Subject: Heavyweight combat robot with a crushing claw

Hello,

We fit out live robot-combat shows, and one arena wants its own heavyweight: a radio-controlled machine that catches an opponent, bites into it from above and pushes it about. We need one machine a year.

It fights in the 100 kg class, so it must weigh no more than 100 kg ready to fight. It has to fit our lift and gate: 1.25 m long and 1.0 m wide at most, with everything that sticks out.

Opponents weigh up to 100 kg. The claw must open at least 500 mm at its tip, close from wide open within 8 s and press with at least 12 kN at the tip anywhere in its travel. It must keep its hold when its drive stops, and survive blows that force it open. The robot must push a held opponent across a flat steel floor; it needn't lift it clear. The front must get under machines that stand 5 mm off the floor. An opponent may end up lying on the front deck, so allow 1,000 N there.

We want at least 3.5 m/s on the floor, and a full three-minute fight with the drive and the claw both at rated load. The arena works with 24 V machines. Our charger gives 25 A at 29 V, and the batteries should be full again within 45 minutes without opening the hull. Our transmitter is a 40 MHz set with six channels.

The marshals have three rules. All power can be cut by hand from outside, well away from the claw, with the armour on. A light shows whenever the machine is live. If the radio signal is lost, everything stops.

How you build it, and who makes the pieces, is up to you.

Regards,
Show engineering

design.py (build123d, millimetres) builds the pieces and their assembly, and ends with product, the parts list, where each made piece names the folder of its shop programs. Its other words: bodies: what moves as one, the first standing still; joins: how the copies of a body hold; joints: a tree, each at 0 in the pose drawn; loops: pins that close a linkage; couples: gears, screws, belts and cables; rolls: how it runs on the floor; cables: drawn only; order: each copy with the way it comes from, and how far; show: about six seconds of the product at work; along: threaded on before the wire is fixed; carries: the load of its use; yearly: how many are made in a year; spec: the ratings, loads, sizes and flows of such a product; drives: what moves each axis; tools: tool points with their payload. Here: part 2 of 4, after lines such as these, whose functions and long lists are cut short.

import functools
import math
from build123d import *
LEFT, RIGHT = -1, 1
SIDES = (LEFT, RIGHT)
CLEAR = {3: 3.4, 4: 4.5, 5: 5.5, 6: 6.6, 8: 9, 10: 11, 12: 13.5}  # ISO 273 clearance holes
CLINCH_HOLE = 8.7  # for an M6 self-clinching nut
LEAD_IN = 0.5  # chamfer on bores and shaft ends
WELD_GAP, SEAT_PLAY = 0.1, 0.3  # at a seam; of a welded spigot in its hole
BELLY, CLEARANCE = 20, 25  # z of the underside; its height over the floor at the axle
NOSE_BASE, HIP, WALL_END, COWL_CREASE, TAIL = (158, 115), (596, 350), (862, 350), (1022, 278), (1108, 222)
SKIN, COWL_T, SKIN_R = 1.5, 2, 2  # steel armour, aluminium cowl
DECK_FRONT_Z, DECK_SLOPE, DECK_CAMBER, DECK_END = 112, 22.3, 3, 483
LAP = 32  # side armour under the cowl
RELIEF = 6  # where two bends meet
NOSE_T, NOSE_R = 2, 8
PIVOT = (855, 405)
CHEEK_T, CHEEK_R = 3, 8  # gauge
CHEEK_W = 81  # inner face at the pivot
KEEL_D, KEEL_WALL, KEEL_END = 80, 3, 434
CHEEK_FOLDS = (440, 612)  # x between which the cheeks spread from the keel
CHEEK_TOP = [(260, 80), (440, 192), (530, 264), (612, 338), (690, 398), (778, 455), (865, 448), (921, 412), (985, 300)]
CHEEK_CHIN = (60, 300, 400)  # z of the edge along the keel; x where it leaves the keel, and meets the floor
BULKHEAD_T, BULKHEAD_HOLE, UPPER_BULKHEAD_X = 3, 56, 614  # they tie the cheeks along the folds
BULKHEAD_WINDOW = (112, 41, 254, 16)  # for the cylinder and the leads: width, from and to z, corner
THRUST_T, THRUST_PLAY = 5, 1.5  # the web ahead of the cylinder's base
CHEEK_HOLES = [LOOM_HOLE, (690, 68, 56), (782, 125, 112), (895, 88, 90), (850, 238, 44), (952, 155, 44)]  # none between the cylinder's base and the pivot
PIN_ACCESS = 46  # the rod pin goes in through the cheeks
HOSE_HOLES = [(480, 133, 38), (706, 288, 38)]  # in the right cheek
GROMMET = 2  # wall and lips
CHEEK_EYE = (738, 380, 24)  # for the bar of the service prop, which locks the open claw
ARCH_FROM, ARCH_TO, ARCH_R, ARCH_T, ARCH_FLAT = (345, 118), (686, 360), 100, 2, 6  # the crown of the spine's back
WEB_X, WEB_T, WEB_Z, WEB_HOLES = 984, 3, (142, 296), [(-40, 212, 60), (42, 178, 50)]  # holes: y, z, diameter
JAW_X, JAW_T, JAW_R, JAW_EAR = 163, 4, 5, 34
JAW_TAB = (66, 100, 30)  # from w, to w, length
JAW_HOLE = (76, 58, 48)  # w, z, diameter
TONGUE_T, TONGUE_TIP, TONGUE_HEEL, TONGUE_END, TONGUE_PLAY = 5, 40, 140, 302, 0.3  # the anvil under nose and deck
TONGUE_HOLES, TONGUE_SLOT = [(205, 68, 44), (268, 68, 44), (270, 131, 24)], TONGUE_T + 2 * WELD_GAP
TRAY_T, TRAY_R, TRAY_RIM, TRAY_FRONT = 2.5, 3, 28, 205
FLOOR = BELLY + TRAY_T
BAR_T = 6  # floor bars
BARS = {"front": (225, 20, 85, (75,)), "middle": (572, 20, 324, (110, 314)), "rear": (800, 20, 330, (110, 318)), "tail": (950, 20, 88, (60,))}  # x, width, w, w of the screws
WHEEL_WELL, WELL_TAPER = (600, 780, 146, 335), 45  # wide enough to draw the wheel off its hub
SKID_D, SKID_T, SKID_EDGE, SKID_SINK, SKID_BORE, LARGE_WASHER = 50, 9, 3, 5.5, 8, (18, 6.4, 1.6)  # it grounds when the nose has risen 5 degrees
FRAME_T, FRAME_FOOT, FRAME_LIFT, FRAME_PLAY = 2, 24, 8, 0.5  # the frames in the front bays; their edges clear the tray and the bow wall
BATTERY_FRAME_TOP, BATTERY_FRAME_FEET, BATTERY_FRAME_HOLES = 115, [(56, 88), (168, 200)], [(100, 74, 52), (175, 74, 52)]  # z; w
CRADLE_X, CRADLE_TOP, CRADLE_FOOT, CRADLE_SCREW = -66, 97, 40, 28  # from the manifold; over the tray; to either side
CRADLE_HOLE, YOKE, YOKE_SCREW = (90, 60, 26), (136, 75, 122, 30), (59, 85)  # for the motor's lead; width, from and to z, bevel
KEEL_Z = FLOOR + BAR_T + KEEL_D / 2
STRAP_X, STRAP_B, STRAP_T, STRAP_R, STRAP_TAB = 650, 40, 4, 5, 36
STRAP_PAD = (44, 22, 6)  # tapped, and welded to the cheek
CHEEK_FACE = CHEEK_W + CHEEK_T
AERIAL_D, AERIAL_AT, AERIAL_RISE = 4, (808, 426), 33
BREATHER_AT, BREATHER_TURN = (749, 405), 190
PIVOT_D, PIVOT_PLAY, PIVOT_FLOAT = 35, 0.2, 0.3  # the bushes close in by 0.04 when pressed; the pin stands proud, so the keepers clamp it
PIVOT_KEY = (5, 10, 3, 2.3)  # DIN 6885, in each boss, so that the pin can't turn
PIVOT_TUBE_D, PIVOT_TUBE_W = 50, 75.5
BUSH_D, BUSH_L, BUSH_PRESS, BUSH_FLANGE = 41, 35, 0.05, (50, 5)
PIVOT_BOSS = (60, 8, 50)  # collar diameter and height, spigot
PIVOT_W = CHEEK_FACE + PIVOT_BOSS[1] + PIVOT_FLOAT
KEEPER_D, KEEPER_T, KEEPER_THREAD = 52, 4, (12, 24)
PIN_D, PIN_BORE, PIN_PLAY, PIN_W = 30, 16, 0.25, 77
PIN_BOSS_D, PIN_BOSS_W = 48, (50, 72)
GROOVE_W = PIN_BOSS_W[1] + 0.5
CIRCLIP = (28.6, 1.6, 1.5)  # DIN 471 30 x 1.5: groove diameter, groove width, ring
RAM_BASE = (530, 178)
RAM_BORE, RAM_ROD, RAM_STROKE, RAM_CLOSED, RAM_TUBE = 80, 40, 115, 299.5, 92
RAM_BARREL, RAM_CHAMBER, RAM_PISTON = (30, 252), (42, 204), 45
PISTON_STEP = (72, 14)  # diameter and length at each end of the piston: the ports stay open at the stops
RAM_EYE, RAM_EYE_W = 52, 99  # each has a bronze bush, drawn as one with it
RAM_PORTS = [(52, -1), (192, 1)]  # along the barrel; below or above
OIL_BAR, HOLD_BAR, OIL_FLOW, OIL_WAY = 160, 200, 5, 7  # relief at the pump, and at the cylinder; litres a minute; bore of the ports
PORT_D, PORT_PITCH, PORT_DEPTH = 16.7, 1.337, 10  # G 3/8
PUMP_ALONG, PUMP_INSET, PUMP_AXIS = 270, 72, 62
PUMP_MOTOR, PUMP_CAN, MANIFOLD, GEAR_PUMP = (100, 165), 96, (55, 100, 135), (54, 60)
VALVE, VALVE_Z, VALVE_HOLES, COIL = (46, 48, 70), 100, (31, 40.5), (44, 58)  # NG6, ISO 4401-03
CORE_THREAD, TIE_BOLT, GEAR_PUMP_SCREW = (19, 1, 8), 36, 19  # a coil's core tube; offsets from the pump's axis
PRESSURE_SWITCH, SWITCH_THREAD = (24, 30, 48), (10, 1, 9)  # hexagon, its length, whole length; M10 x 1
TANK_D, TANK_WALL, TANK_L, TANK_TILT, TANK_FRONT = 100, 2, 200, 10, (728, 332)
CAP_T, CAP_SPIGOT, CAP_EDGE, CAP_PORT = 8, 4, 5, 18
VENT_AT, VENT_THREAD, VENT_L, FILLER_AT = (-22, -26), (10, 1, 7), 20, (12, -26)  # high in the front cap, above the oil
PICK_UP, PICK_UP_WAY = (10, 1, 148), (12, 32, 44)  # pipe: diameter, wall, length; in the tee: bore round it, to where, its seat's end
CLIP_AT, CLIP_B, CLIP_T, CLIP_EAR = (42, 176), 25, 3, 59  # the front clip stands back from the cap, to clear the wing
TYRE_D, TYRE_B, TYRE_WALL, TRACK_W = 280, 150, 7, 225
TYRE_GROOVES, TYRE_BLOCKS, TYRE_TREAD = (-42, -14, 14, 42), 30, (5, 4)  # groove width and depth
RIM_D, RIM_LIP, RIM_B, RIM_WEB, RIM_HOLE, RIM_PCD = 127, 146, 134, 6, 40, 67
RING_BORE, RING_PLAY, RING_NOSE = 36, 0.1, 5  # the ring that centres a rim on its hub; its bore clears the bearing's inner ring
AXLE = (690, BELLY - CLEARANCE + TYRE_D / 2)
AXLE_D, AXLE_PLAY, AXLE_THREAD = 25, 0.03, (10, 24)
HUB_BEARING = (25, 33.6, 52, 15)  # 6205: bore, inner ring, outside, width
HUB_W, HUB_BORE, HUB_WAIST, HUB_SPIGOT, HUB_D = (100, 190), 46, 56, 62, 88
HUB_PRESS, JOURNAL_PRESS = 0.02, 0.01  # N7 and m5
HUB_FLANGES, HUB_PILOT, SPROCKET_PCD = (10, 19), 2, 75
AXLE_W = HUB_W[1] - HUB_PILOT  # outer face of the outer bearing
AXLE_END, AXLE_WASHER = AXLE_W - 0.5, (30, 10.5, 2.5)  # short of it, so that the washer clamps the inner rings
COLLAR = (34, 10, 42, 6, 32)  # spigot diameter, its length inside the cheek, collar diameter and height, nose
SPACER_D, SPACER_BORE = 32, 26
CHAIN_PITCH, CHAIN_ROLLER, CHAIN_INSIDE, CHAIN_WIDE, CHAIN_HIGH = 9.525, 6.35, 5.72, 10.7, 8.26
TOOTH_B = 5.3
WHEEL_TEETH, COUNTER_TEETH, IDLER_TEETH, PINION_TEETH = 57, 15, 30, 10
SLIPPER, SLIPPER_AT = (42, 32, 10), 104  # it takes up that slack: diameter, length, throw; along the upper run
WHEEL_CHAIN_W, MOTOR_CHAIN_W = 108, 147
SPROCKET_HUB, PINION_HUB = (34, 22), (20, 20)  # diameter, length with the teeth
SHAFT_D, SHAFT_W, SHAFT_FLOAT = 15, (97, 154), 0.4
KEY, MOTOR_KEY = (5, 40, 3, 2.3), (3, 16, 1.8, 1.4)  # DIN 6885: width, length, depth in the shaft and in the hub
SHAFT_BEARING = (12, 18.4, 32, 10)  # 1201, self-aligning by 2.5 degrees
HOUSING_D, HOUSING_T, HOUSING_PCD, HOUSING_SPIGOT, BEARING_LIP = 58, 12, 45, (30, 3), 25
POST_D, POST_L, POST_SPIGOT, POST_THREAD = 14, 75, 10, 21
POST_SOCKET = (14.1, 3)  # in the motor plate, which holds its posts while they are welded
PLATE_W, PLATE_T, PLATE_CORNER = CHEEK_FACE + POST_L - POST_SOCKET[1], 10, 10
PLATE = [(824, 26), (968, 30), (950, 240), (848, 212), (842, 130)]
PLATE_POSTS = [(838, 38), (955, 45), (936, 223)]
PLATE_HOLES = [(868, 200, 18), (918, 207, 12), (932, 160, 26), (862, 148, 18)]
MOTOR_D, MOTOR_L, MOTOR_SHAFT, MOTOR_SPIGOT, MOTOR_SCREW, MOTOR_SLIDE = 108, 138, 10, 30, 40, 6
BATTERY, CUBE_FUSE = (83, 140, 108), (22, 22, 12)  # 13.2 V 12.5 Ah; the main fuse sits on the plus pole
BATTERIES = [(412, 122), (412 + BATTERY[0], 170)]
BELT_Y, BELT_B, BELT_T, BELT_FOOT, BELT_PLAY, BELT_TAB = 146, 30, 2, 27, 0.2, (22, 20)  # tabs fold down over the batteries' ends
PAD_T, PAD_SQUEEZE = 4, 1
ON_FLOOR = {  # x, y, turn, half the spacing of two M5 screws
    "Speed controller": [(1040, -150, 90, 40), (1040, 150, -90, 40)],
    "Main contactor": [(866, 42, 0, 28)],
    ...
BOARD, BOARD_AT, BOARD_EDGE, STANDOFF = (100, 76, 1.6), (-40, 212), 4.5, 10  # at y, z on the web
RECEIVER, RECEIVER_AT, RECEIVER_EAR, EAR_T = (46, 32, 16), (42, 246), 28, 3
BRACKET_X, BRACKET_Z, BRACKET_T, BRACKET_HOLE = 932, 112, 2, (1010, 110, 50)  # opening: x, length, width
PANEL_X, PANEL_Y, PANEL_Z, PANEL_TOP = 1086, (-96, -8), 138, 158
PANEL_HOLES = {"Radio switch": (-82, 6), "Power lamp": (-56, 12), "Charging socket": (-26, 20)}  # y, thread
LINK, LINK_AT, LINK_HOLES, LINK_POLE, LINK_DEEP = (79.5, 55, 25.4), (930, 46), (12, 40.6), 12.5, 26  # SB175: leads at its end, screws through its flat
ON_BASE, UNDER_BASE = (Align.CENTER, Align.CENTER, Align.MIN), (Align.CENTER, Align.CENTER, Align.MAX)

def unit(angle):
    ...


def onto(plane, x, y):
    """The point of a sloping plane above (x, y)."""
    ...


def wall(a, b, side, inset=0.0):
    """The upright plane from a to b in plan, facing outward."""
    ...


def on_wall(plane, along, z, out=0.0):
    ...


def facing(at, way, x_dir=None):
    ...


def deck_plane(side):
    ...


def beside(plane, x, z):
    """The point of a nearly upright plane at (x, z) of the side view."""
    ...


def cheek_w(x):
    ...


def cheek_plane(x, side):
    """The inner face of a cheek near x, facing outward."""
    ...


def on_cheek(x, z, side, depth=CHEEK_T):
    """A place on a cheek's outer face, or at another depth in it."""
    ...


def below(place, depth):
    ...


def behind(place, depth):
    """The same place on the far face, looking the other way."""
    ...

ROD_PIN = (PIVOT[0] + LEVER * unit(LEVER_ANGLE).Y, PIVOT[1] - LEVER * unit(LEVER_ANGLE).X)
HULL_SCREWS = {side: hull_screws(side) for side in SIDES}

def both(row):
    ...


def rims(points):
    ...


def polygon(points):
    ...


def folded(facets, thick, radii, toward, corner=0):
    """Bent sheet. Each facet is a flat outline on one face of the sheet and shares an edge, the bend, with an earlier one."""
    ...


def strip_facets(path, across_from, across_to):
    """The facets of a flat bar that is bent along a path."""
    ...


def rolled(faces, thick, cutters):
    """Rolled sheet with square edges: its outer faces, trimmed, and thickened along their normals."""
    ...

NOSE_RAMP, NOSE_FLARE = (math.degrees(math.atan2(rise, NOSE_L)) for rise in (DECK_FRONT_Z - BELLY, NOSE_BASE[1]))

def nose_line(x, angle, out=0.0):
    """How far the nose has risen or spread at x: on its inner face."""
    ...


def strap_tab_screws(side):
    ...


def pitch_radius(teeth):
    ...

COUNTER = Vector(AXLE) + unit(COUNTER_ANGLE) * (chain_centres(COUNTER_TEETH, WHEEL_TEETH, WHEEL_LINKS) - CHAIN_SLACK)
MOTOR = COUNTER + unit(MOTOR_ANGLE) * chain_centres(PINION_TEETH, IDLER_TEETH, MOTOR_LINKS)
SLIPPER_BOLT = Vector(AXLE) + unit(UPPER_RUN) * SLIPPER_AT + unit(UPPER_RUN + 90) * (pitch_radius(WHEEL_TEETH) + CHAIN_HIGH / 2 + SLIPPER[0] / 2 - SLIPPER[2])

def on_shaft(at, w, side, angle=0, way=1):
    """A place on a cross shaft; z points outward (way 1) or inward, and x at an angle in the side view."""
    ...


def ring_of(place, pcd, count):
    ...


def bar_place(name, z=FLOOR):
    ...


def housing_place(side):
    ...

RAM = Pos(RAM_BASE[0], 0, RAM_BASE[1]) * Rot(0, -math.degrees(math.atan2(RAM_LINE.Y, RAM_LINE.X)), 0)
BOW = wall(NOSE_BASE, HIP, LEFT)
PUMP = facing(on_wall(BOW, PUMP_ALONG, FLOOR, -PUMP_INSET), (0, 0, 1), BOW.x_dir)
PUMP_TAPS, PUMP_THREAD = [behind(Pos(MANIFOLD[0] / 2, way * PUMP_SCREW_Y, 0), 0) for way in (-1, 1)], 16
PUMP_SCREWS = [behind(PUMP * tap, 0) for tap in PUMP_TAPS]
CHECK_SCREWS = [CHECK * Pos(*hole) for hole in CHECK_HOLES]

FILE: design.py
TANK_WAY = Vector(unit(TANK_TILT).X, 0, -unit(TANK_TILT).Y)
TANK = facing((TANK_FRONT[0], -(CHEEK_FACE + POST_L + CLIP_T + TANK_D / 2), TANK_FRONT[1]), TANK_WAY, (0, 1, 0))  # x inward, y up
CLIPS = [TANK * Pos(0, 0, along) for along in CLIP_AT]
TANK_POSTS = [((p := (clip * Pos(0, CLIP_EAR, 0)).position).X, p.Z) for clip in CLIPS]
FLOOR_PLACES = {name: [Location((x, y, FLOOR), turn) for x, y, turn, _ in units] for name, units in ON_FLOOR.items()}
UNIT_SCREWS = [place * Pos(way * spec[3], 0, 0) for name in ON_FLOOR for place, spec in zip(FLOOR_PLACES[name], ON_FLOOR[name]) for way in (-1, 1)]
BAR_SCREWS = [bar_place(name) * Pos(0, side * w, 0) for name in BARS for side in SIDES for w in BARS[name][3]]
FRAME_X = BATTERIES[0][0] - BATTERY[0] / 2 - BELT_PLAY
FOOT_SCREWS = [Pos(FRAME_X - FRAME_FOOT + 10, sum(foot) / 2, FLOOR) for foot in BATTERY_FRAME_FEET]
CRADLE_SCREWS = [Pos(CRADLE_X + FRAME_FOOT - 10, way * CRADLE_SCREW, 0) for way in (-1, 1)]
FRAME_SCREWS = FOOT_SCREWS + [PUMP * place for place in CRADLE_SCREWS]
on_cradle = lambda y, z: facing((CRADLE_X, y, z), (-1, 0, 0))
YOKE_SCREWS = [on_cradle(way * YOKE_SCREW[0], YOKE_SCREW[1]) for way in (-1, 1)]
BELT_X = (FRAME_X - FRAME_T - BELT_PLAY, BATTERIES[1][0] + BATTERY[0] / 2 + BELT_PLAY)
BELT_SCREWS = [Pos(x + way * (BELT_FOOT - 10), BELT_Y, FLOOR) for x, way in zip(BELT_X, (-1, 1))]
on_web = lambda y, z: facing((WEB_X, y, z), (1, 0, 0), (0, 0, 1))
BOARD_HOLES = [(i * (BOARD[0] / 2 - BOARD_EDGE), j * (BOARD[1] / 2 - BOARD_EDGE)) for i in (-1, 1) for j in (-1, 1)]
BOARD_POSTS = [on_web(*BOARD_AT) * Pos(*hole) for hole in BOARD_HOLES]
RECEIVER_SCREWS = [on_web(*RECEIVER_AT) * Pos(way * RECEIVER_EAR, 0) for way in (-1, 1)]
LINK_PLACE = Pos(*LINK_AT, BRACKET_Z + BRACKET_T)
LINK_SCREWS = [LINK_PLACE * Pos(x, 0, 0) for x in LINK_HOLES]
PANEL = {name: facing((PANEL_X, y, PANEL_Z), (1, 0, 0), (0, 1, 0)) for name, (y, _) in PANEL_HOLES.items()}


# ---------------------------------------------------------------- spine and floor


def cheek_screws(side):
    """Screws that pass a cheek: place on its outer face, and thread."""
    screws = [(place, 5) for place in ring_of(housing_place(side), HOUSING_PCD, 3)] + [(below(place, STRAP_T + STRAP_PAD[2]), 6) for place in strap_tab_screws(side)]
    screws.append((on_shaft(SLIPPER_BOLT, CHEEK_FACE, side), 6))
    return screws + ([(on_cheek(*BREATHER_AT, side), 6)] if side == LEFT else [(on_cheek(*AERIAL_AT, side), 6), *((place, 5) for place in CHECK_SCREWS)])


def make_cheek(side):
    at = lambda x, z: Vector(x, side * cheek_w(x), z)
    notch = lambda name: [(BARS[name][0] + dx, FLOOR + dz) for dx, dz in ((-1, 0), (-1, BAR_T), (BARS[name][1] + 1, BAR_T), (BARS[name][1] + 1, 0))]
    chin, nose, tail = CHEEK_CHIN[0], CHEEK_TOP[0][0], CHEEK_TOP[-1][0]
    bottom = [(nose, chin), (CHEEK_CHIN[1], chin), (CHEEK_CHIN[2], FLOOR), (CHEEK_FOLDS[0], FLOOR), *notch("middle"), (CHEEK_FOLDS[1], FLOOR), *notch("rear"), *notch("tail"), (tail, FLOOR)]
    spans = [(CHEEK_FOLDS[1], tail), CHEEK_FOLDS, (nose, CHEEK_FOLDS[0])]
    seats = [(*PIVOT, PIVOT_BOSS[2]), (*AXLE, COLLAR[0]), (COUNTER.X, COUNTER.Y, HOUSING_SPIGOT[0]), *((*p, POST_SPIGOT) for p in PLATE_POSTS + (TANK_POSTS if side == LEFT else []))]
    holes = [(x, z, d + SEAT_PLAY) for x, z, d in seats] + CHEEK_HOLES + [(*ROD_PIN, PIN_ACCESS), CHEEK_EYE] + (HOSE_HOLES if side == RIGHT else [])
    with BuildPart() as cheek:
        add(folded([[at(x, z) for x, z in bottom + CHEEK_TOP[::-1] if a <= x <= b] for a, b in spans], CHEEK_T, CHEEK_R, (0, side, 0)))
        for place, d in [(on_cheek(x, z, side), d) for x, z, d in holes] + [(place, CLEAR[d]) for place, d in cheek_screws(side)]:
            with Locations(place):
                Hole(d / 2, CHEEK_T)
        with BuildSketch(Plane(on_cheek(*RAM_BASE, side, CHEEK_T / 2))):
            SlotOverall(PIN_BOSS_D + 2.4, PIN_BOSS_D + SEAT_PLAY)  # the boss passes at a slant
        extrude(amount=CHEEK_T, both=True, mode=Mode.SUBTRACT)
    return cheek.part


def make_spine_back():
    start, end = (Vector(x, 0, z) for x, z in (ARCH_FROM, ARCH_TO))
    frame = Plane(start, x_dir=(0, 1, 0), z_dir=end - start)
    arcs = [[frame.from_local_coords((side * (ARCH_FLAT / 2 + ARCH_R * unit(a).Y), ARCH_R * (unit(a).X - 1))) for a in (0, 30, 60)] for side in SIDES]
    section = [Edge.make_line(arcs[0][0], arcs[1][0]), *(Edge.make_three_point_arc(*arc) for arc in arcs)]
    faces = [f if f.normal_at().Z < 0 else -f for f in (Face.extrude(edge, end - start) for edge in section)]
    plan = [(x, cheek_w(x) - WELD_GAP) for x in (0, *CHEEK_FOLDS, WEB_X)] + [(WEB_X, 2 * ARCH_R), (0, 2 * ARCH_R)]
    with BuildPart() as back:
        add(rolled(faces, ARCH_T, [Solid.extrude(polygon([Vector(x, side * w) for x, w in plan]), (0, 0, PIVOT[1])) for side in SIDES]))
    return back.part


def make_bulkhead(x):
    """It stands between the cheeks, under the spine's back; the lower one closes the keel, and the cylinder passes the upper one."""
    w, (slope, rise, _) = cheek_w(x) - WELD_GAP, (Vector(ARCH_TO) - Vector(ARCH_FROM)).normalized()
    crown, inside = ARCH_FROM[1] + (x - ARCH_FROM[0]) * rise / slope - (ARCH_T + 2 * WELD_GAP) / slope, ARCH_R - ARCH_T
    arch = [(y, crown - (inside - math.sqrt(inside**2 - (y - ARCH_FLAT / 2) ** 2)) / slope) for y in (ARCH_FLAT / 2, w / 2, w)]
    with BuildPart() as bulkhead:
        with BuildSketch(Plane.YZ.offset(x)):
            with BuildLine():
                Polyline((0, crown), arch[0])
                ThreePointArc(*arch)
                Polyline(arch[-1], (w, FLOOR + 1), (0, FLOOR + 1))
                mirror(about=Plane.YZ)
            make_face()
            if x == KEEL_END:
                with Locations((0, KEEL_Z)):
                    Circle(BULKHEAD_HOLE / 2, mode=Mode.SUBTRACT)
            else:
                wide, low, high, corner = BULKHEAD_WINDOW
                with Locations((0, (low + high) / 2)):
                    RectangleRounded(wide, high - low, corner, mode=Mode.SUBTRACT)
        extrude(amount=BULKHEAD_T)
    return bulkhead.part


def make_lower_bulkhead():
    return make_bulkhead(KEEL_END)


def make_upper_bulkhead():
    return make_bulkhead(UPPER_BULKHEAD_X)


def make_thrust_web():
    """In the plane of the cylinder, x from its base pin. It ties the cheeks at the bosses, where the thrust would spread them."""
    way = Plane(RAM).x_dir
    along = lambda x: (x - RAM_BASE[0] + way.Z * THRUST_T / 2) / way.X
    boss, eye, notch = -PIN_BOSS_D / 2 - WELD_GAP, -RAM_EYE / 2 - THRUST_PLAY, PIN_BOSS_W[0] + WELD_GAP
    edge = [(along(x), cheek_w(x) - WELD_GAP) for x in (KEEL_END + BULKHEAD_T + WELD_GAP, CHEEK_FOLDS[0])]
    half = [*edge, (boss, cheek_w(RAM_BASE[0] + boss * way.X - way.Z * THRUST_T / 2) - WELD_GAP), (boss, notch), (eye, notch)]
    with BuildPart() as web:
        with BuildSketch() as outline:
            Polygon(*((x, -w) for x, w in half), *half[::-1], align=None)
            fillet([v for v in outline.vertices() if abs(v.X - eye) < WELD_GAP], THRUST_PLAY)
        extrude(amount=THRUST_T / 2, both=True)
    return web.part


def web_taps():
    return [(place, 3) for place in BOARD_POSTS + RECEIVER_SCREWS]


def make_rear_web():
    with BuildPart() as web:
        with BuildSketch(Plane(on_web(0, sum(WEB_Z) / 2))):
            Rectangle(WEB_Z[1] - WEB_Z[0], 2 * (CHEEK_W - WELD_GAP))
        extrude(amount=-WEB_T)
        for place, d in web_taps() + [(on_web(y, z), d) for y, z, d in WEB_HOLES]:
            with Locations(place):
                Hole(d / 2, WEB_T)
    return web.part


def make_link_bracket():
    """Welded between the cheeks. The link's socket lies on it, and its arm turns up as the panel."""
    w, (left, right), (x, long, wide) = CHEEK_W - WELD_GAP, PANEL_Y, BRACKET_HOLE
    plan = [(BRACKET_X, -w), (WEB_X, -w), (PANEL_X - 30, left), (PANEL_X, left), (PANEL_X, right), (WEB_X, right), (WEB_X, w), (BRACKET_X, w)]
    panel = [Vector(PANEL_X, y, z) for y, z in ((left, BRACKET_Z), (right, BRACKET_Z), (right, PANEL_TOP), (left, PANEL_TOP))]
    with BuildPart() as bracket:
        add(folded([[Vector(*p, BRACKET_Z) for p in plan], panel], BRACKET_T, BRACKET_T, (0, 0, 1)))
        with BuildSketch(Plane.XY.offset(BRACKET_Z)):
            with Locations((x, (right - w) / 2)):
                SlotOverall(long, wide)
        extrude(amount=BRACKET_T, mode=Mode.SUBTRACT)
        for place, d in [(place, CLINCH_HOLE) for place in LINK_SCREWS] + [(PANEL[name], d + 0.2) for name, (_, d) in PANEL_HOLES.items()]:
            with Locations(place):
                Hole(d / 2, BRACKET_T)
    return bracket.part


KEEL_SLOT = TONGUE_END - JAW_X - JAW_T  # to the centre of its round end


def make_keel():
    with BuildPart() as keel:
        with BuildSketch(Plane.YZ):
            Circle(KEEL_D / 2)
            Circle(KEEL_D / 2 - KEEL_WALL, mode=Mode.SUBTRACT)
        extrude(amount=KEEL_END - JAW_X - JAW_T)
        with BuildSketch():
            SlotCenterToCenter(2 * KEEL_SLOT, TONGUE_SLOT)
        extrude(amount=KEEL_D, both=True, mode=Mode.SUBTRACT)
    return keel.part


def jaw_nuts():
    return [below(place, SKIN) for place in both("band") + both("deck")]


def make_jaw_plate():
    """It closes the keel under the tooth, and carries the armour's front on two ears and the deck on two tabs."""
    slot, deep = JAW_T, 2 * JAW_T + JAW_R
    edge, flaps = {}, []
    for side in SIDES:
        ceiling, bow = deck_plane(side).offset(-SKIN), wall(NOSE_BASE, HIP, side, SKIN)
        along = (JAW_X - bow.origin.X) / bow.x_dir.X
        top = lambda w, down=0: onto(ceiling, JAW_X, side * w) - Vector(0, 0, down)
        tab = [top(w) for w in JAW_TAB[:2]]
        ear = [on_wall(bow, along, z) for z in (tab[1].Z - deep, FLOOR)]
        notch = [top(JAW_TAB[0] - slot), top(JAW_TAB[0] - slot, deep), top(JAW_TAB[0], deep)]
        edge[side] = [*notch, *tab, top(JAW_TAB[1], deep), *ear]
        flaps += [[*tab, *(onto(ceiling, JAW_X + JAW_TAB[2], p.Y) for p in tab[::-1])], [*ear, *(p + bow.x_dir * JAW_EAR for p in ear[::-1])]]
    crown = onto(deck_plane(RIGHT).offset(-SKIN - WELD_GAP), JAW_X, 0)
    with BuildPart() as jaw:
        add(folded([[*edge[LEFT][::-1], crown, *edge[RIGHT]], *flaps], JAW_T, JAW_R, (1, 0, 0)))
        with Locations(*jaw_nuts()):
            Hole(CLINCH_HOLE / 2, JAW_T)
        with Locations(*(facing((JAW_X, side * JAW_HOLE[0], JAW_HOLE[1]), (-1, 0, 0)) for side in SIDES)):
            Hole(JAW_HOLE[2] / 2, JAW_T)
        with Locations((JAW_X, 0, KEEL_Z - KEEL_D / 2)):
            Box(JAW_T, TONGUE_SLOT, DECK_FRONT_Z, align=(Align.MIN, Align.CENTER, Align.MIN), mode=Mode.SUBTRACT)
    return jaw.part


def make_jaw_tongue():
    """One blade through jaw plate and keel. The ridges of nose and deck lie on it and it stands on the nose's floor, so that bite and weight go into the spine."""
    ridge = lambda x: (x, BELLY + nose_line(x, NOSE_RAMP, -TONGUE_PLAY))
    deck = lambda x: (x, onto(deck_plane(RIGHT).offset(-SKIN - TONGUE_PLAY), x, 0).Z)
    sole, low, knee = BELLY + NOSE_T + TONGUE_PLAY, KEEL_Z - KEEL_D / 2 + WELD_GAP, NOSE_BASE[0] - 2 * NOSE_T
    with BuildPart() as tongue:
        with BuildSketch(Plane.XZ):
            Polygon(ridge(TONGUE_TIP), (TONGUE_TIP, sole), (TONGUE_HEEL, sole), (JAW_X, low), (TONGUE_END, low), deck(TONGUE_END), deck(NOSE_BASE[0]), ridge(knee), align=None)
            for x, z, d in TONGUE_HOLES:
                with Locations((x, z)):
                    Circle(d / 2, mode=Mode.SUBTRACT)
        extrude(amount=TONGUE_T / 2, both=True)
    return tongue.part


def make_battery_frame():
    """Welded to the right cheek: it carries the tray, takes the batteries' push in a ram, and backs the bow wall."""
    at = lambda w, z: Vector(FRAME_X, w, z)
    reach = lambda inset: beside(wall(NOSE_BASE, HIP, RIGHT, inset + FRAME_PLAY), FRAME_X - FRAME_T, 0).Y
    root, low, rim = cheek_w(FRAME_X) + CHEEK_T + WELD_GAP, FLOOR + FRAME_LIFT, FLOOR + TRAY_RIM
    outline, feet = [at(root, BATTERY_FRAME_TOP), at(root, low)], []
    for a, b in BATTERY_FRAME_FEET:
        fold = [at(a, FLOOR), at(b, FLOOR)]
        outline += [at(a, low), *fold, at(b, low)]
        feet.append([*fold, *(p - Vector(FRAME_FOOT, 0, 0) for p in fold[::-1])])
    outline += [at(reach(SKIN + TRAY_T), low), at(reach(SKIN + TRAY_T), rim), at(reach(SKIN), rim + FRAME_LIFT), at(reach(SKIN), BATTERY_FRAME_TOP)]
    with BuildPart() as frame:
        add(folded([outline, *feet], FRAME_T, FRAME_T, (-1, 0, 0)))
        for place, d in [(behind(place, 0), CLINCH_HOLE) for place in FOOT_SCREWS] + [(facing(at(w, z), (1, 0, 0)), d) for w, z, d in BATTERY_FRAME_HOLES]:
            with Locations(place):
                Hole(d / 2, FRAME_T)
    return frame.part


def make_pump_cradle():
    """In the pump unit's axes. Welded to the left cheek: it carries the motor and the tray, and backs the bow wall."""
    at = lambda y, z: Vector(CRADLE_X, y, z)
    root = cheek_plane(KEEL_END, LEFT).offset(CHEEK_T + WELD_GAP).intersect(Axis((PUMP * Pos(CRADLE_X, 0, 0)).position, BOW.z_dir))
    inner, outer = Plane(PUMP).to_local_coords(root).Y, SKIN + FRAME_PLAY - PUMP_INSET
    fold = [at(way * CRADLE_FOOT, 0) for way in (-1, 1)]
    end = [at(outer, CRADLE_TOP), at(outer, TRAY_RIM + FRAME_LIFT), at(outer + TRAY_T, TRAY_RIM), at(outer + TRAY_T, FRAME_LIFT)]
    outline = [*end, at(-CRADLE_FOOT, FRAME_LIFT), *fold, at(CRADLE_FOOT, FRAME_LIFT), at(inner, FRAME_LIFT), at(inner, CRADLE_TOP)]
    with BuildPart() as cradle:
        add(folded([outline, [*fold, *(p + Vector(FRAME_FOOT, 0, 0) for p in fold[::-1])]], FRAME_T, FRAME_T, (1, 0, 0)))
        with BuildSketch(Plane.YZ.offset(CRADLE_X)):
            with Locations((0, PUMP_AXIS + CRADLE_TOP / 2)):
                SlotCenterToCenter(CRADLE_TOP, PUMP_CAN + 2 * BELT_PLAY, rotation=90)
        extrude(amount=FRAME_T, mode=Mode.SUBTRACT)
        for place, d in [(place, CLINCH_HOLE) for place in YOKE_SCREWS + [behind(place, 0) for place in CRADLE_SCREWS]] + [(on_cradle(*CRADLE_HOLE[:2]), CRADLE_HOLE[2])]:
            with Locations(place):
                Hole(d / 2, FRAME_T)
    return cradle.part


def make_pump_yoke():
    """It holds the motor down in the cradle."""
    wide, low, high, bevel = YOKE
    half = [(wide / 2, low), (wide / 2, high - bevel), (wide / 2 - bevel, high)]
    with BuildPart() as yoke:
        with BuildSketch(Plane.YZ.offset(CRADLE_X)):
            Polygon(*half, *((-y, z) for y, z in half[::-1]), align=None)
            with Locations((0, PUMP_AXIS)):
                Circle(PUMP_CAN / 2, mode=Mode.SUBTRACT)
        extrude(amount=-FRAME_T)
        with Locations(*YOKE_SCREWS):
            Hole(CLEAR[6] / 2)
    return yoke.part


def bar_taps(name):
    return [(side * w, 6) for side in SIDES for w in BARS[name][3]] + ([(0, 6)] if name == "tail" else [])


def make_floor_bar(name):
    _, wide, w, _ = BARS[name]
    with BuildPart() as bar:
        with BuildSketch():
            RectangleRounded(wide, 2 * w, 3)
            for y, d in bar_taps(name):
                with Locations((0, y)):
                    Circle(d / 2, mode=Mode.SUBTRACT)
        extrude(amount=BAR_T)
    return bar.part


def tray_nuts(side):
    """Clinch nut holes in a tray's rim, on its outer face."""
    return [below(place, skin) for row, skin in (("wall", SKIN), ("cowl", COWL_T), ("tail", COWL_T)) for place in HULL_SCREWS[side][row]]


def make_tray(side):
    relief, inner = TRAY_T + TRAY_R + 4, 0.5
    walls = [wall(NOSE_BASE, HIP, side, SKIN), wall(HIP, WALL_END, side, SKIN), wall(WALL_END, COWL_CREASE, side), wall(TAIL, (TAIL[0], 0), side)]
    spans = [(70, math.dist(NOSE_BASE, HIP) - 2 * RELIEF), (2 * RELIEF, WALL_END[0] - HIP[0] - RELIEF), (LAP + 3, math.dist(WALL_END, COWL_CREASE) - RELIEF), (2 * RELIEF, TAIL[1] - 2 * RELIEF)]
    outline, flanges = [Vector(TRAY_FRONT, side * w, BELLY) for w in (inner, NOSE_BASE[1])], []
    for plane, span in zip(walls, spans):
        a, b = (on_wall(plane, along, BELLY) for along in span)
        outline += [a - plane.z_dir * relief, a, b, b - plane.z_dir * relief]
        flanges.append([a, b, b + Vector(0, 0, TRAY_RIM), a + Vector(0, 0, TRAY_RIM)])
    outline.append(Vector(TAIL[0] - relief, side * inner, BELLY))
    mine = lambda places: [place for place in places if place.position.Y * side > 0]
    x0, x1, w0, w1 = WHEEL_WELL
    with BuildPart() as tray:
        add(folded([outline, *flanges], TRAY_T, TRAY_R, (0, 0, 1)))
        with BuildSketch(Plane.XY.offset(BELLY)) as well:
            with Locations(((x0 + x1) / 2, side * (w0 + w1) / 2)):
                Rectangle(x1 - x0, w1 - w0)
            chamfer(well.vertices().group_by(Axis.Y)[-(side == RIGHT)], WELL_TAPER)
            fillet(well.vertices(), 12)
        extrude(amount=TRAY_T, mode=Mode.SUBTRACT)
        holes = [(mine(BAR_SCREWS + FRAME_SCREWS + BELT_SCREWS) + [bar_place("tail")], CLEAR[6]), (mine(UNIT_SCREWS), CLEAR[5]), (mine(PUMP_SCREWS), CLEAR[10]), (tray_nuts(side), CLINCH_HOLE), ([below(HULL_SCREWS[side]["strap"][0], SKIN)], CLEAR[6])]
        for places, d in holes:
            for place in places:
                with Locations(place):
                    Hole(d / 2, TRAY_T)
    return tray.part


def make_battery_strap():
    top, (wide, deep) = FLOOR + BATTERY[2] + PAD_T - PAD_SQUEEZE, BELT_TAB
    edges, tabs = {}, []
    for way in (-1, 1):
        at = lambda x, y=BELT_Y + way * BELT_B / 2: Vector(x, y, top)
        edges[way] = [at(BELT_X[0])]
        for x, y in BATTERIES:
            fold = [at(x + dx, y + way * (BATTERY[1] / 2 + BELT_PLAY)) for dx in (-wide / 2, wide / 2)]
            edges[way] += [at(fold[0].X), *fold, at(fold[1].X)]
            tabs.append([*fold, *(p - Vector(0, 0, deep) for p in fold[::-1])])
        edges[way].append(at(BELT_X[1]))
    half = Vector(0, BELT_B / 2, 0)
    legs = [strip_facets([Vector(x, BELT_Y, top), Vector(x, BELT_Y, FLOOR), Vector(x + way * BELT_FOOT, BELT_Y, FLOOR)], -half, half) for x, way in zip(BELT_X, (-1, 1))]
    with BuildPart() as strap:
        add(folded([edges[-1] + edges[1][::-1], *tabs, *legs[0], *legs[1]], BELT_T, BELT_T, (0, 0, 1)))
        with Locations(*(place * Pos(0, 0, BELT_T) for place in BELT_SCREWS)):
            Hole(CLINCH_HOLE / 2, BELT_T)
    return strap.part


def make_battery_pad():
    with BuildPart() as pad:
        Box(BELT_X[1] - BELT_X[0] - 8, BELT_B, PAD_T, align=ON_BASE)
    return pad.part

def make_motor_plate(side):
    """Its inner face, with the bearing seat and the posts' sockets, is on z = 0."""
    with BuildPart() as plate:
        with BuildSketch() as outline:
            Polygon(*((x, -side * z) for x, z in PLATE), align=None)
            fillet(outline.vertices(), PLATE_CORNER)
            for x, z, d in PLATE_HOLES + [(*p, CLEAR[6]) for p in PLATE_POSTS] + [(COUNTER.X, COUNTER.Y, BEARING_LIP)]:
                with Locations((x, -side * z)):
                    Circle(d / 2, mode=Mode.SUBTRACT)
            for dx, d in ((-MOTOR_SCREW, CLEAR[8]), (0, MOTOR_SPIGOT + 0.4), (MOTOR_SCREW, CLEAR[8])):
                with Locations((MOTOR.X + dx, -side * MOTOR.Y)):
                    SlotCenterToCenter(MOTOR_SLIDE, d, rotation=90, mode=Mode.SUBTRACT)  # the motor slides to tension its chain
        extrude(amount=PLATE_T)
        with Locations((COUNTER.X, -side * COUNTER.Y, 0)):
            Cylinder(SHAFT_BEARING[2] / 2, PLATE_SEAT, align=ON_BASE, mode=Mode.SUBTRACT)
            Cone(SHAFT_BEARING[2] / 2 + LEAD_IN, SHAFT_BEARING[2] / 2, LEAD_IN, align=ON_BASE, mode=Mode.SUBTRACT)
        with Locations(*((x, -side * z, 0) for x, z in PLATE_POSTS)):
            Cylinder(POST_SOCKET[0] / 2, POST_SOCKET[1], align=ON_BASE, mode=Mode.SUBTRACT)
    return plate.part


PLATE_SEAT = SHAFT_W[1] + SHAFT_BEARING[3] + SHAFT_FLOAT - PLATE_W


# ---------------------------------------------------------------- turned pieces, along z


def steps(outside, inside=()):
    """The half section of a stepped piece; each step is (diameter, from z, to z)."""
    corners = lambda rows: [Vector(d / 2, 0, z) for d, z0, z1 in rows for z in (z0, z1)]
    return polygon(corners(outside) + corners(inside or [(0, outside[0][1], outside[-1][2])])[::-1])


def mouths(builder):
    """The round edges of both end faces."""
    ends = builder.edges().filter_by(GeomType.CIRCLE).group_by(Axis.Z)
    return ends[0] + ends[-1]


def turned(outside, inside=(), edge=LEAD_IN):
    with BuildPart() as piece:
        revolve(steps(outside, inside), Axis.Z)
        chamfer(mouths(piece), edge)
    return piece.part


NIPPLE = Location((PIVOT_TUBE_D / 2, 0, 0), (0, 90, 0))


def make_pivot_tube():
    with BuildPart() as tube:
        add(turned([(PIVOT_TUBE_D, -PIVOT_TUBE_W, PIVOT_TUBE_W)], [(BUSH_D, -PIVOT_TUBE_W, PIVOT_TUBE_W)]))
        with Locations(NIPPLE):
            Hole(6 / 2, PIVOT_TUBE_D / 4)
    return tube.part


def make_bush():
    return turned([(BUSH_D + BUSH_PRESS, -BUSH_L, 0), (BUSH_FLANGE[0], 0, BUSH_FLANGE[1])], [(PIVOT_D, -BUSH_L, BUSH_FLANGE[1])])


def pivot_boss_blank():
    d, high, spigot = PIVOT_BOSS
    return turned([(spigot, -CHEEK_T, 0), (d, 0, high)], [(PIVOT_D, -CHEEK_T, high)])


def make_pivot_boss():
    with BuildPart() as boss:
        add(pivot_boss_blank())
        Box(PIVOT_D / 2 + PIVOT_KEY[3], PIVOT_KEY[0], PIVOT_BOSS[0], align=(Align.MIN, Align.CENTER, Align.CENTER), mode=Mode.SUBTRACT)
    return boss.part


PIVOT_KEY_W = PIVOT_W - LEAD_IN - PIVOT_KEY[1] / 2
PIVOT_KEYS = [facing(((PIVOT_D - PIVOT_PLAY) / 2 - PIVOT_KEY[2], 0, way * PIVOT_KEY_W), (1, 0, 0), (0, 0, way)) for way in (-1, 1)]


def make_pivot_pin():
    with BuildPart() as pin:
        add(turned([(PIVOT_D - PIVOT_PLAY, -PIVOT_W, PIVOT_W)], edge=1))
        with Locations(Pos(0, 0, PIVOT_W), behind(Location(), PIVOT_W)):
            Hole(KEEPER_THREAD[0] / 2, KEEPER_THREAD[1])
        with BuildSketch(*(Plane(place * Pos(PIVOT_KEY[1] / 2, 0)) for place in PIVOT_KEYS)):
            SlotOverall(2 * PIVOT_KEY[1], PIVOT_KEY[0])  # open at the ends, where the keepers shut the keys in
        extrude(amount=PIVOT_KEY[2], dir=(1, 0, 0), mode=Mode.SUBTRACT)
    return pin.part


def make_keeper():
    return turned([(KEEPER_D, 0, KEEPER_T)], [(CLEAR[KEEPER_THREAD[0]], 0, KEEPER_T)])


def make_pin_boss():
    return turned([(PIN_BOSS_D, *PIN_BOSS_W)], [(PIN_D, *PIN_BOSS_W)])


def make_cylinder_pin():
    d, (groove, wide, _), w = PIN_D - PIN_PLAY, CIRCLIP, GROOVE_W
    return turned([(d, -PIN_W, -w - wide), (groove, -w - wide, -w), (d, -w, w), (groove, w, w + wide), (d, w + wide, PIN_W)], [(PIN_BORE, -PIN_W, PIN_W)], edge=1)


def make_axle_collar():
    spigot, inside, d, high, nose = COLLAR
    start, end = -CHEEK_T - inside, HUB_W[0] - CHEEK_FACE
    return turned([(spigot, start, 0), (d, 0, high), (nose, high, end)], [(AXLE_D + AXLE_PLAY, start, end)])


SLEEVE_W = CHEEK_W - COLLAR[1]


def make_axle_sleeve():
    """Between the collars, so that the axle's bolts clamp through solid metal."""
    return turned([(SPACER_D, -SLEEVE_W, SLEEVE_W)], [(SPACER_BORE, -SLEEVE_W, SLEEVE_W)])


def make_axle():
    with BuildPart() as axle:
        Cylinder(AXLE_D / 2, 2 * AXLE_END)
        with Locations(Pos(0, 0, AXLE_END), behind(Location(), AXLE_END)):
            Hole(AXLE_THREAD[0] / 2, AXLE_THREAD[1])
    return axle.part


HUB_SHOULDER = WHEEL_CHAIN_W + TOOTH_B / 2
HUB_SEATS = (HUB_W[0] + HUB_BEARING[3], AXLE_W - HUB_BEARING[3])
SPROCKET_TAPS = ring_of(behind(Location(), -HUB_SHOULDER), SPROCKET_PCD, 4)
RIM_TAPS = ring_of(Pos(0, 0, HUB_W[1]), RIM_PCD, 3)


def make_hub():
    seat, waist = HUB_BEARING[2] - HUB_PRESS, (HUB_SHOULDER + HUB_FLANGES[0], HUB_W[1] - HUB_FLANGES[1])
    outside = [(HUB_SPIGOT, HUB_W[0], HUB_SHOULDER), (HUB_D, HUB_SHOULDER, waist[0]), (HUB_WAIST, *waist), (HUB_D, waist[1], HUB_W[1])]
    with BuildPart() as hub:
        add(turned(outside, [(seat, HUB_W[0], HUB_SEATS[0]), (HUB_BORE, *HUB_SEATS), (seat, HUB_SEATS[1], HUB_W[1])]))
        with Locations(*SPROCKET_TAPS):
            Hole(6 / 2, HUB_FLANGES[0])
        with Locations(*RIM_TAPS):
            Hole(8 / 2, HUB_FLANGES[1])
    return hub.part


def make_centring_ring():
    """Between the hub's bore and the rim's; it also keeps the outer bearing in."""
    ends = (AXLE_W, HUB_W[1] + RING_NOSE)
    return turned([(HUB_BEARING[2] - RING_PLAY, ends[0], HUB_W[1]), (RIM_HOLE - RING_PLAY, HUB_W[1], ends[1])], [(RING_BORE, *ends)])


def make_bearing_spacer():
    return turned([(SPACER_D, *HUB_SEATS)], [(SPACER_BORE, *HUB_SEATS)])


JOURNAL, KEY_W = SHAFT_BEARING[0] + JOURNAL_PRESS, (WHEEL_CHAIN_W + MOTOR_CHAIN_W) / 2
KEY_AT = facing((SHAFT_D / 2 - KEY[2], 0, KEY_W), (1, 0, 0), (0, 0, 1))
SHAFT_SEATS = [(JOURNAL, SHAFT_W[0] - SHAFT_BEARING[3], SHAFT_W[0]), (SHAFT_D - 0.02, *SHAFT_W), (JOURNAL, SHAFT_W[1], SHAFT_W[1] + SHAFT_BEARING[3])]


def make_countershaft():
    with BuildPart() as shaft:
        add(turned(SHAFT_SEATS))
        with BuildSketch(Plane(KEY_AT)):
            SlotOverall(KEY[1], KEY[0])
        extrude(amount=KEY[2], mode=Mode.SUBTRACT)
    return shaft.part


def make_bearing_housing():
    (spigot, long), floor = HOUSING_SPIGOT, SHAFT_W[0] - SHAFT_BEARING[3] - CHEEK_FACE
    with BuildPart() as housing:
        add(turned([(spigot, -long, 0), (HOUSING_D, 0, HOUSING_T)], [(BEARING_LIP, -long, floor), (SHAFT_BEARING[2], floor, HOUSING_T)]))
        with Locations(*ring_of(Pos(0, 0, HOUSING_T), HOUSING_PCD, 3)):
            Hole(CLEAR[5] / 2, HOUSING_T)
    return housing.part


def make_post():
    with BuildPart() as post:
        add(turned([(POST_SPIGOT, -CHEEK_T, 0), (POST_D, 0, POST_L)]))
        with Locations((0, 0, POST_L)):
            Hole(6 / 2, POST_THREAD)
    return post.part


def make_tail_skid():
    with BuildPart() as skid:
        revolve(steps([(SKID_D, 0, SKID_T)], [(LARGE_WASHER[0] + 1, 0, SKID_SINK), (SKID_BORE, SKID_SINK, SKID_T)]), Axis.Z)
        chamfer(skid.edges().group_by(Axis.Z)[0].sort_by(SortBy.RADIUS)[-1], SKID_EDGE)
    return skid.part


SLIPPER_HOLE = Pos(-SLIPPER[2], 0, SLIPPER[1])


def slipper_blank():
    return turned([(SLIPPER[0], 0, SLIPPER[1])])


def make_chain_slipper():
    """Turned about its bolt, it presses the chain in by up to twice its throw."""
    with BuildPart() as slipper:
        add(slipper_blank())
        with Locations(SLIPPER_HOLE):
            Hole(CLEAR[6] / 2)
    return slipper.part


def make_tank_tube():
    with BuildPart() as tube:
        revolve(steps([(TANK_D, CAP_T, TANK_L - CAP_T)], [(TANK_D - 2 * TANK_WALL, CAP_T, TANK_L - CAP_T)]), Axis.Z)
    return tube.part


def make_rear_cap():
    """Its outer face is on z = 0."""
    with BuildPart() as cap:
        revolve(steps([(TANK_D - 2 * TANK_WALL - 2 * SEAT_PLAY, -CAP_T - CAP_SPIGOT, -CAP_T), (TANK_D, -CAP_T, 0)]), Axis.Z)
        chamfer(cap.edges().group_by(Axis.Z)[-1], CAP_EDGE)
        chamfer(cap.edges().group_by(Axis.Z)[0], LEAD_IN)
    return cap.part


TEE_PORT = Location((0, CAP_PORT, 0), (-TANK_TILT, 0, 0))  # it points at the tank's middle


def make_front_cap():
    with BuildPart() as cap:
        add(make_rear_cap())
        for place, d in ((TEE_PORT, PORT_D), (Pos(*FILLER_AT), PORT_D), (Pos(*VENT_AT), VENT_THREAD[0])):
            with Locations(place):
                Hole(d / 2)
    return cap.part


def make_pick_up_pipe():
    """From the tee to the tank's middle, which is 18 mm or more under the oil whichever way up the robot lies."""
    d, wall_t, long = PICK_UP
    with BuildPart() as pipe:
        revolve(steps([(d, -long, 0)], [(d - 2 * wall_t, -long, 0)]), Axis.Z)
    return pipe.part


def make_switch_board():
    with BuildPart() as board:
        with BuildSketch():
            Rectangle(*BOARD[:2])
            with Locations(*BOARD_HOLES):
                Circle(3.2 / 2, mode=Mode.SUBTRACT)
        extrude(amount=BOARD[2])
    return board.part


# ---------------------------------------------------------------- bought: fasteners and bearings

HEADS = {  # diameter or width across flats, height, key
    "ISO4017": {6: (10, 4, 0), 10: (16, 6.4, 0), 12: (18, 7.5, 0)},
    "ISO4762": {3: (5.5, 3, 2.5), 5: (8.5, 5, 4), 6: (10, 6, 5), 8: (13, 8, 6)},
    "ISO7380": {5: (9.5, 2.75, 3), 6: (10.5, 3.3, 4), 8: (14, 4.4, 5), 10: (17.5, 5.5, 6)},
}


def hexagon(flats, z0, z1):
    with BuildPart() as nut:
        with BuildSketch(Plane.XY.offset(z0)):
            RegularPolygon(flats / 2, 6, major_radius=False)
        extrude(amount=z1 - z0)
    return nut.part


@functools.cache
def make_screw(standard, d, long):
    wide, high, key = HEADS[standard][d]
    with BuildPart() as screw:
        Cylinder(d / 2, long, align=UNDER_BASE)
        chamfer(screw.edges().group_by(Axis.Z)[0], 0.6)
        if standard == "ISO4017":
            add(hexagon(wide, 0, high))
        elif standard == "ISO4762":
            Cylinder(wide / 2, high, align=ON_BASE)
        else:
            with BuildSketch(Plane.XZ):
                with BuildLine():
                    Polyline((0.2 * wide, high), (0, high), (0, 0), (wide / 2, 0), (wide / 2, 0.15 * high))
                    ThreePointArc((wide / 2, 0.15 * high), (0.4 * wide, 0.66 * high), (0.2 * wide, high))
                make_face()
            revolve(axis=Axis.Z)
        if key:
            add(hexagon(key, 0.45 * high, high), mode=Mode.SUBTRACT)
    return screw.part


def make_set_screw(d, long):
    with BuildPart() as screw:
        Cylinder(d / 2, long, align=UNDER_BASE)
        chamfer(screw.edges().group_by(Axis.Z)[0], 0.5)
        add(hexagon(d / 2, -0.45 * d, 0), mode=Mode.SUBTRACT)
    return screw.part


def make_ring(outside, bore, high):
    with BuildPart() as ring:
        revolve(steps([(outside, 0, high)], [(bore, 0, high)]), Axis.Z)
    return ring.part


def make_clinch_nut():
    with BuildPart() as nut:
        revolve(steps([(CLINCH_HOLE, -0.9, 0), (11, 0, 4)], [(6, -0.9, 4)]), Axis.Z)
    return nut.part


@functools.cache
def make_lock_nut(d):
    flats, body, high = {4: (7, 3.2, 5), 5: (8, 4.7, 6.2), 6: (10, 5.2, 7)}[d]
    with BuildPart() as nut:
        add(hexagon(flats, 0, body))
        with Locations((0, 0, body)):
            Cone(0.47 * flats, 0.4 * flats, high - body, align=ON_BASE)
        Hole(d / 2)
    return nut.part


def make_outer_ring(bearing):
    _, ring, outside, wide = bearing
    race = outside - (ring - bearing[0])
    with BuildPart() as outer:
        revolve(steps([(outside, 0, wide)], [(race, 0, 0.3), (ring + 0.2, 0.3, wide - 0.3), (race, wide - 0.3, wide)]), Axis.Z)
    return outer.part


def make_circlip():
    groove, _, thick = CIRCLIP
    with BuildPart() as ring:
        with BuildSketch():
            with Locations((0, 0.7)):
                Circle(groove / 2 + 2.8)
            with Locations((0, -groove / 2)):
                Rectangle(12, 9)
            Circle(groove / 2, mode=Mode.SUBTRACT)
            Rectangle(4.2, groove, align=(Align.CENTER, Align.MAX), mode=Mode.SUBTRACT)
            with Locations((-4, -groove / 2 - 2), (4, -groove / 2 - 2)):
                Circle(1, mode=Mode.SUBTRACT)
        extrude(amount=thick)
    return ring.part


def make_key(size):
    with BuildPart() as key:
        with BuildSketch():
            SlotOverall(size[1], size[0])
        extrude(amount=size[0])
        chamfer(key.faces().sort_by(Axis.Z)[0].edges() + key.faces().sort_by(Axis.Z)[-1].edges(), 0.2)
    return key.part


def make_grease_nipple():
    with BuildPart() as nipple:
        revolve(steps([(6, -5.5, 0), (4.5, 0, 8)]), Axis.Z)
        add(hexagon(7, 0, 3))
        with Locations((0, 0, 8)):
            Sphere(3.2)
    return nipple.part


def make_grommet(hole, plate=CHEEK_T):
    """On a plate's outer face."""
    lip, inner = hole + 3 * GROMMET, -plate - GROMMET
    with BuildPart() as grommet:
        revolve(steps([(lip, inner, -plate), (hole, -plate, 0), (lip, 0, GROMMET)], [(hole - 2 * GROMMET, inner, GROMMET)]), Axis.Z)
    return grommet.part


def make_standoff():
    with BuildPart() as standoff:
        add(hexagon(5.5, 0, STANDOFF))
        Cylinder(3 / 2, 6, align=UNDER_BASE)
        with Locations((0, 0, STANDOFF)):
            Hole(3 / 2, 6)
    return standoff.part


# ---------------------------------------------------------------- bought: wheels and drives


def make_tyre():
    r, b, seat, (wide, deep) = TYRE_D / 2, TYRE_B / 2, RIM_D / 2, TYRE_TREAD
    bead = RIM_B / 2 - 4
    with BuildPart() as tyre:
        for wall_t, mode in ((0, Mode.ADD), (TYRE_WALL, Mode.SUBTRACT)):
            with BuildSketch(Plane.XZ):
                with BuildLine():
                    for way in (-1, 1):
                        at = lambda radius, z: (radius, way * (z - wall_t))
                        Polyline((seat, 0), at(seat, bead), at(RIM_LIP / 2, bead))
                        ThreePointArc(at(RIM_LIP / 2, bead), at(r - 35, b), at(r - 13 - wall_t / 2, b - 4))
                        ThreePointArc(at(r - 13 - wall_t / 2, b - 4), at(r - 4 - wall_t, b - 10), at(r - wall_t, b - 22))
                        Line(at(r - wall_t, b - 22), (r - wall_t, 0))
                make_face()
            revolve(axis=Axis.Z, mode=mode)
        for z in TYRE_GROOVES:
            add(Pos(0, 0, z - wide / 2) * make_ring(TYRE_D + 2, TYRE_D - 2 * deep, wide), mode=Mode.SUBTRACT)
        ribs = [-b, *TYRE_GROOVES, b]
        cuts = [Rot(0, 0, (k + row / 2) * 360 / TYRE_BLOCKS) * Solid.make_box(deep, wide - 1, z1 - z0, Plane((r - deep + 1, 0, z0))) for row, (z0, z1) in enumerate(zip(ribs, ribs[1:])) for k in range(TYRE_BLOCKS)]
        add(cuts, mode=Mode.SUBTRACT)
    return tyre.part


def make_rim():
    b, web = RIM_B / 2, HUB_W[1] - TRACK_W
    outside = [(RIM_LIP, -b, 4 - b), (RIM_D, 4 - b, b - 4), (RIM_LIP, b - 4, b)]
    with BuildPart() as rim:
        revolve(steps(outside, [(RIM_D - 6, -b, web), (RIM_HOLE, web, web + RIM_WEB), (RIM_D - 6, web + RIM_WEB, b)]), Axis.Z)
        with Locations(*ring_of(Pos(0, 0, web + RIM_WEB), RIM_PCD, 3)):
            Hole(CLEAR[8] / 2, RIM_WEB)
    return rim.part


def toothed(teeth):
    """A sprocket's outline, with a gap toward +x."""
    pitch, seat, half = pitch_radius(teeth), 0.52 * CHAIN_ROLLER, 180 / teeth
    open_at = 70 - 45 / teeth
    lip, tip = Vector(pitch, 0) + unit(180 - open_at) * seat, unit(0.9 * half) * (pitch * unit(half).X + 0.27 * CHAIN_PITCH)
    flip = lambda p: Vector(p.X, -p.Y)
    tooth = [Edge.make_line(flip(tip), flip(lip)), Edge.make_three_point_arc(flip(lip), (pitch - seat, 0), lip), Edge.make_line(lip, tip), Edge.make_line(tip, flip(tip).rotate(Axis.Z, 2 * half))]
    return Face(Wire([edge.rotate(Axis.Z, 2 * half * k) for k in range(teeth) for edge in tooth]))


def make_wheel_sprocket():
    with BuildPart() as sprocket:
        extrude(toothed(WHEEL_TEETH), amount=TOOTH_B / 2, both=True)
        Hole((HUB_SPIGOT + 0.1) / 2)
        with PolarLocations(SPROCKET_PCD / 2, 4):
            Hole(CLEAR[6] / 2)
        with PolarLocations(62, 8, 22.5):
            Hole(16)
    return sprocket.part


def set_screw_seat(hub):
    return Location((0, hub[0] / 2, hub[1] / 2), (-90, 0, 0))


def make_hub_sprocket(teeth, hub, bore, thread, key):
    with BuildPart() as sprocket:
        extrude(toothed(teeth), amount=TOOTH_B / 2, both=True)
        Cylinder(hub[0] / 2, hub[1] - TOOTH_B / 2, align=ON_BASE)
        Hole(bore / 2)
        Box(bore / 2 + key[3], key[0], 3 * hub[1], align=(Align.MIN, Align.CENTER, Align.CENTER), mode=Mode.SUBTRACT)
        with Locations(set_screw_seat(hub)):
            Hole(thread / 2, hub[0] / 2)
    return sprocket.part


def make_chain(pins):
    links = [Location((p + q) / 2, math.degrees(math.atan2(q.Y - p.Y, q.X - p.X))) for p, q in rims(pins)]
    with BuildPart() as chain:
        with BuildSketch(Plane.XY.offset(CHAIN_INSIDE / 2), Plane.XY.offset(-CHAIN_WIDE / 2)):
            with Locations(*links):
                Rectangle(CHAIN_PITCH, 0.75 * CHAIN_HIGH)
            with Locations(*pins):
                Circle(CHAIN_HIGH / 2)
        extrude(amount=(CHAIN_WIDE - CHAIN_INSIDE) / 2, dir=(0, 0, 1))
        with Locations(*pins):
            Cylinder(CHAIN_ROLLER / 2, CHAIN_INSIDE)
    return chain.part


MOTOR_TAPS, MOTOR_THREAD = [behind(Pos(0, way * MOTOR_SCREW, 0), 0) for way in (-1, 1)], 12
MOTOR_POSTS = [(x, MOTOR_L - 24) for x in (-14, 14)]  # across and along the can


def make_drive_motor():
    """Its face is on z = 0 and its terminals point to +x."""
    with BuildPart() as motor:
        can = [(MOTOR_SPIGOT, -3, 0), (MOTOR_D, 0, 16), (MOTOR_D - 3, 16, MOTOR_L - 40), (MOTOR_D, MOTOR_L - 40, MOTOR_L)]
        revolve(steps(can, [(MOTOR_SHAFT + 0.1, -3, 18), (72, 18, MOTOR_L - 20), (MOTOR_SHAFT + 0.1, MOTOR_L - 20, MOTOR_L - 6), (0, MOTOR_L - 6, MOTOR_L)]), Axis.Z)
        with Locations(*MOTOR_TAPS):
            Hole(8 / 2, MOTOR_THREAD)
        with Locations(*(Location((MOTOR_D / 2 - 4, y, z), (0, 90, 0)) for y, z in MOTOR_POSTS)):
            Cylinder(5, 16, align=ON_BASE)
    return motor.part


SHAFT_END = MOTOR_CHAIN_W + TOOTH_B / 2 - PINION_HUB[1] - PLATE_W - PLATE_T
MOTOR_KEY_AT = facing((MOTOR_SHAFT / 2 - MOTOR_KEY[2], 0, SHAFT_END + PINION_HUB[1] / 2), (1, 0, 0), (0, 0, 1))


def make_motor_rotor():
    with BuildPart() as rotor:
        revolve(steps([(MOTOR_SHAFT, SHAFT_END, 18.2), (70, 18.2, MOTOR_L - 20.2), (MOTOR_SHAFT, MOTOR_L - 20.2, MOTOR_L - 7)]), Axis.Z)
        with BuildSketch(Plane(MOTOR_KEY_AT)):
            SlotOverall(MOTOR_KEY[1], MOTOR_KEY[0])
        extrude(amount=MOTOR_KEY[2], mode=Mode.SUBTRACT)
    return rotor.part


# ---------------------------------------------------------------- bought: hydraulics


def ram_port(x, way):
    return facing((x, 0, way * (RAM_TUBE / 2 + 10)), (0, 0, way), (-1, 0, 0) if way < 0 else (0, 1, 0))


def eye_nipple(x, way):
    return facing((x, 0, -way * RAM_EYE / 2), (0, 0, -way))


def ram_eye(x, way):
    with BuildPart() as eye:
        with Locations(Location((x, 0, 0), (90, 0, 0))):
            Cylinder(RAM_EYE / 2, RAM_EYE_W)
        with Locations(Location((x + way * RAM_EYE / 2, 0, 0), (0, 90, 0))):
            Cylinder(RAM_ROD / 2, RAM_EYE / 2)
        with Locations(Location((x, 0, 0), (90, 0, 0))):
            Hole(PIN_D / 2)
        with Locations(eye_nipple(x, way)):
            Hole(6 / 2, RAM_EYE / 2)
    return eye.part


def make_cylinder_barrel():
    (start, end), (bottom, gland) = RAM_BARREL, RAM_CHAMBER
    with BuildPart() as barrel:
        with Locations(Location((start, 0, 0), (0, 90, 0))):
            Cylinder(RAM_TUBE / 2, end - start, align=ON_BASE)
        chamfer(barrel.edges().filter_by(GeomType.CIRCLE), 3)
        add(ram_eye(0, 1))
        with Locations(*(ram_port(*port) for port in RAM_PORTS)):
            Cylinder(13, 14, align=UNDER_BASE)
            Hole(PORT_D / 2, PORT_DEPTH + 1)
            Hole(OIL_WAY / 2, 2 * PORT_DEPTH)
        with Locations(Location((bottom, 0, 0), (0, 90, 0))):
            Cylinder(RAM_BORE / 2, gland - bottom, align=ON_BASE, mode=Mode.SUBTRACT)
            Cylinder(RAM_ROD / 2 + 0.05, end, align=ON_BASE, mode=Mode.SUBTRACT)
    return barrel.part


def make_cylinder_rod():
    piston = (RAM_CHAMBER[0] + RAM_CHAMBER[1] - RAM_STROKE - RAM_PISTON) / 2
    with BuildPart() as rod:
        with Locations(Location((piston, 0, 0), (0, 90, 0))):
            Cylinder(PISTON_STEP[0] / 2, RAM_PISTON, align=ON_BASE)
            with Locations((0, 0, PISTON_STEP[1])):
                Cylinder(RAM_BORE / 2 - 0.05, RAM_PISTON - 2 * PISTON_STEP[1], align=ON_BASE)
            Cylinder(RAM_ROD / 2, RAM_CLOSED - RAM_EYE / 2 - piston, align=ON_BASE)
        add(ram_eye(RAM_CLOSED, -1))
    return rod.part


MANIFOLD_PORTS = [Location((27, y, MANIFOLD[2]), turn) for y, turn in ((32, 40), (0, 40), (-32, 0))]  # A, B, tank
SUCTION_PORT = Pos(MANIFOLD[0] + GEAR_PUMP[0] / 2 + 8, -12, PUMP_AXIS + GEAR_PUMP[1] / 2)
GAUGE_PORT = facing((MANIFOLD[0], 24, MANIFOLD[2] - 22), (1, 0, 0), (0, 0, 1))  # for the pressure switch, clear of the suction hose
PUMP_POSTS = [facing((x, PUMP_MOTOR[0] / 2 + 12, PUMP_AXIS), (0, 1, 0)) for x in (-135, -108)]
VALVE_FACE = facing((MANIFOLD[0] / 2, MANIFOLD[1] / 2, VALVE_Z), (0, 1, 0), (1, 0, 0))
VALVE_TAPS = [VALVE_FACE * Pos(i * VALVE_HOLES[0] / 2, j * VALVE_HOLES[1] / 2) for i in (-1, 1) for j in (-1, 1)]
COILS = [facing((MANIFOLD[0] / 2, MANIFOLD[1] / 2 + VALVE[1] / 2, VALVE_Z + way * VALVE[2] / 2), (0, 0, way), (0, 1, 0)) for way in (-1, 1)]
GEAR_PUMP_TAPS = [facing((MANIFOLD[0], way * GEAR_PUMP_SCREW, PUMP_AXIS + way * GEAR_PUMP_SCREW), (1, 0, 0)) for way in (-1, 1)]
TIE_BOLTS = [facing((0, way * TIE_BOLT, PUMP_AXIS), (-1, 0, 0)) for way in (-1, 1)]
MANIFOLD_TAPS = [(PUMP_TAPS, 10, PUMP_THREAD), (VALVE_TAPS, 5, 10), (GEAR_PUMP_TAPS, 8, 14), (TIE_BOLTS, 6, 12)]


def make_manifold():
    with BuildPart() as manifold:
        Box(*MANIFOLD, align=(Align.MIN, Align.CENTER, Align.MIN))
        chamfer(manifold.edges().filter_by(Axis.Z), 2)
        with Locations(facing((MANIFOLD[0], -24, MANIFOLD[2] - 22), (1, 0, 0))):  # relief valve
            add(hexagon(22, 0, 7))
        for places, d, deep in [(MANIFOLD_PORTS, PORT_D, PORT_DEPTH + 1), ([GAUGE_PORT], SWITCH_THREAD[0], SWITCH_THREAD[2] + 1), *MANIFOLD_TAPS]:
            with Locations(*places):
                Hole(d / 2, deep)
    return manifold.part


def make_pump_motor():
    d, long = PUMP_MOTOR
    with BuildPart() as motor:
        add(Location((0, 0, PUMP_AXIS), (0, -90, 0)) * turned([(d, 0, 10), (PUMP_CAN, 10, long - 25), (d, long - 25, long)], edge=3))
        with Locations(*PUMP_POSTS):
            Cylinder(5, 16, align=UNDER_BASE)
        with Locations(*TIE_BOLTS):
            Cylinder(6 / 2, 10, align=UNDER_BASE)
    return motor.part
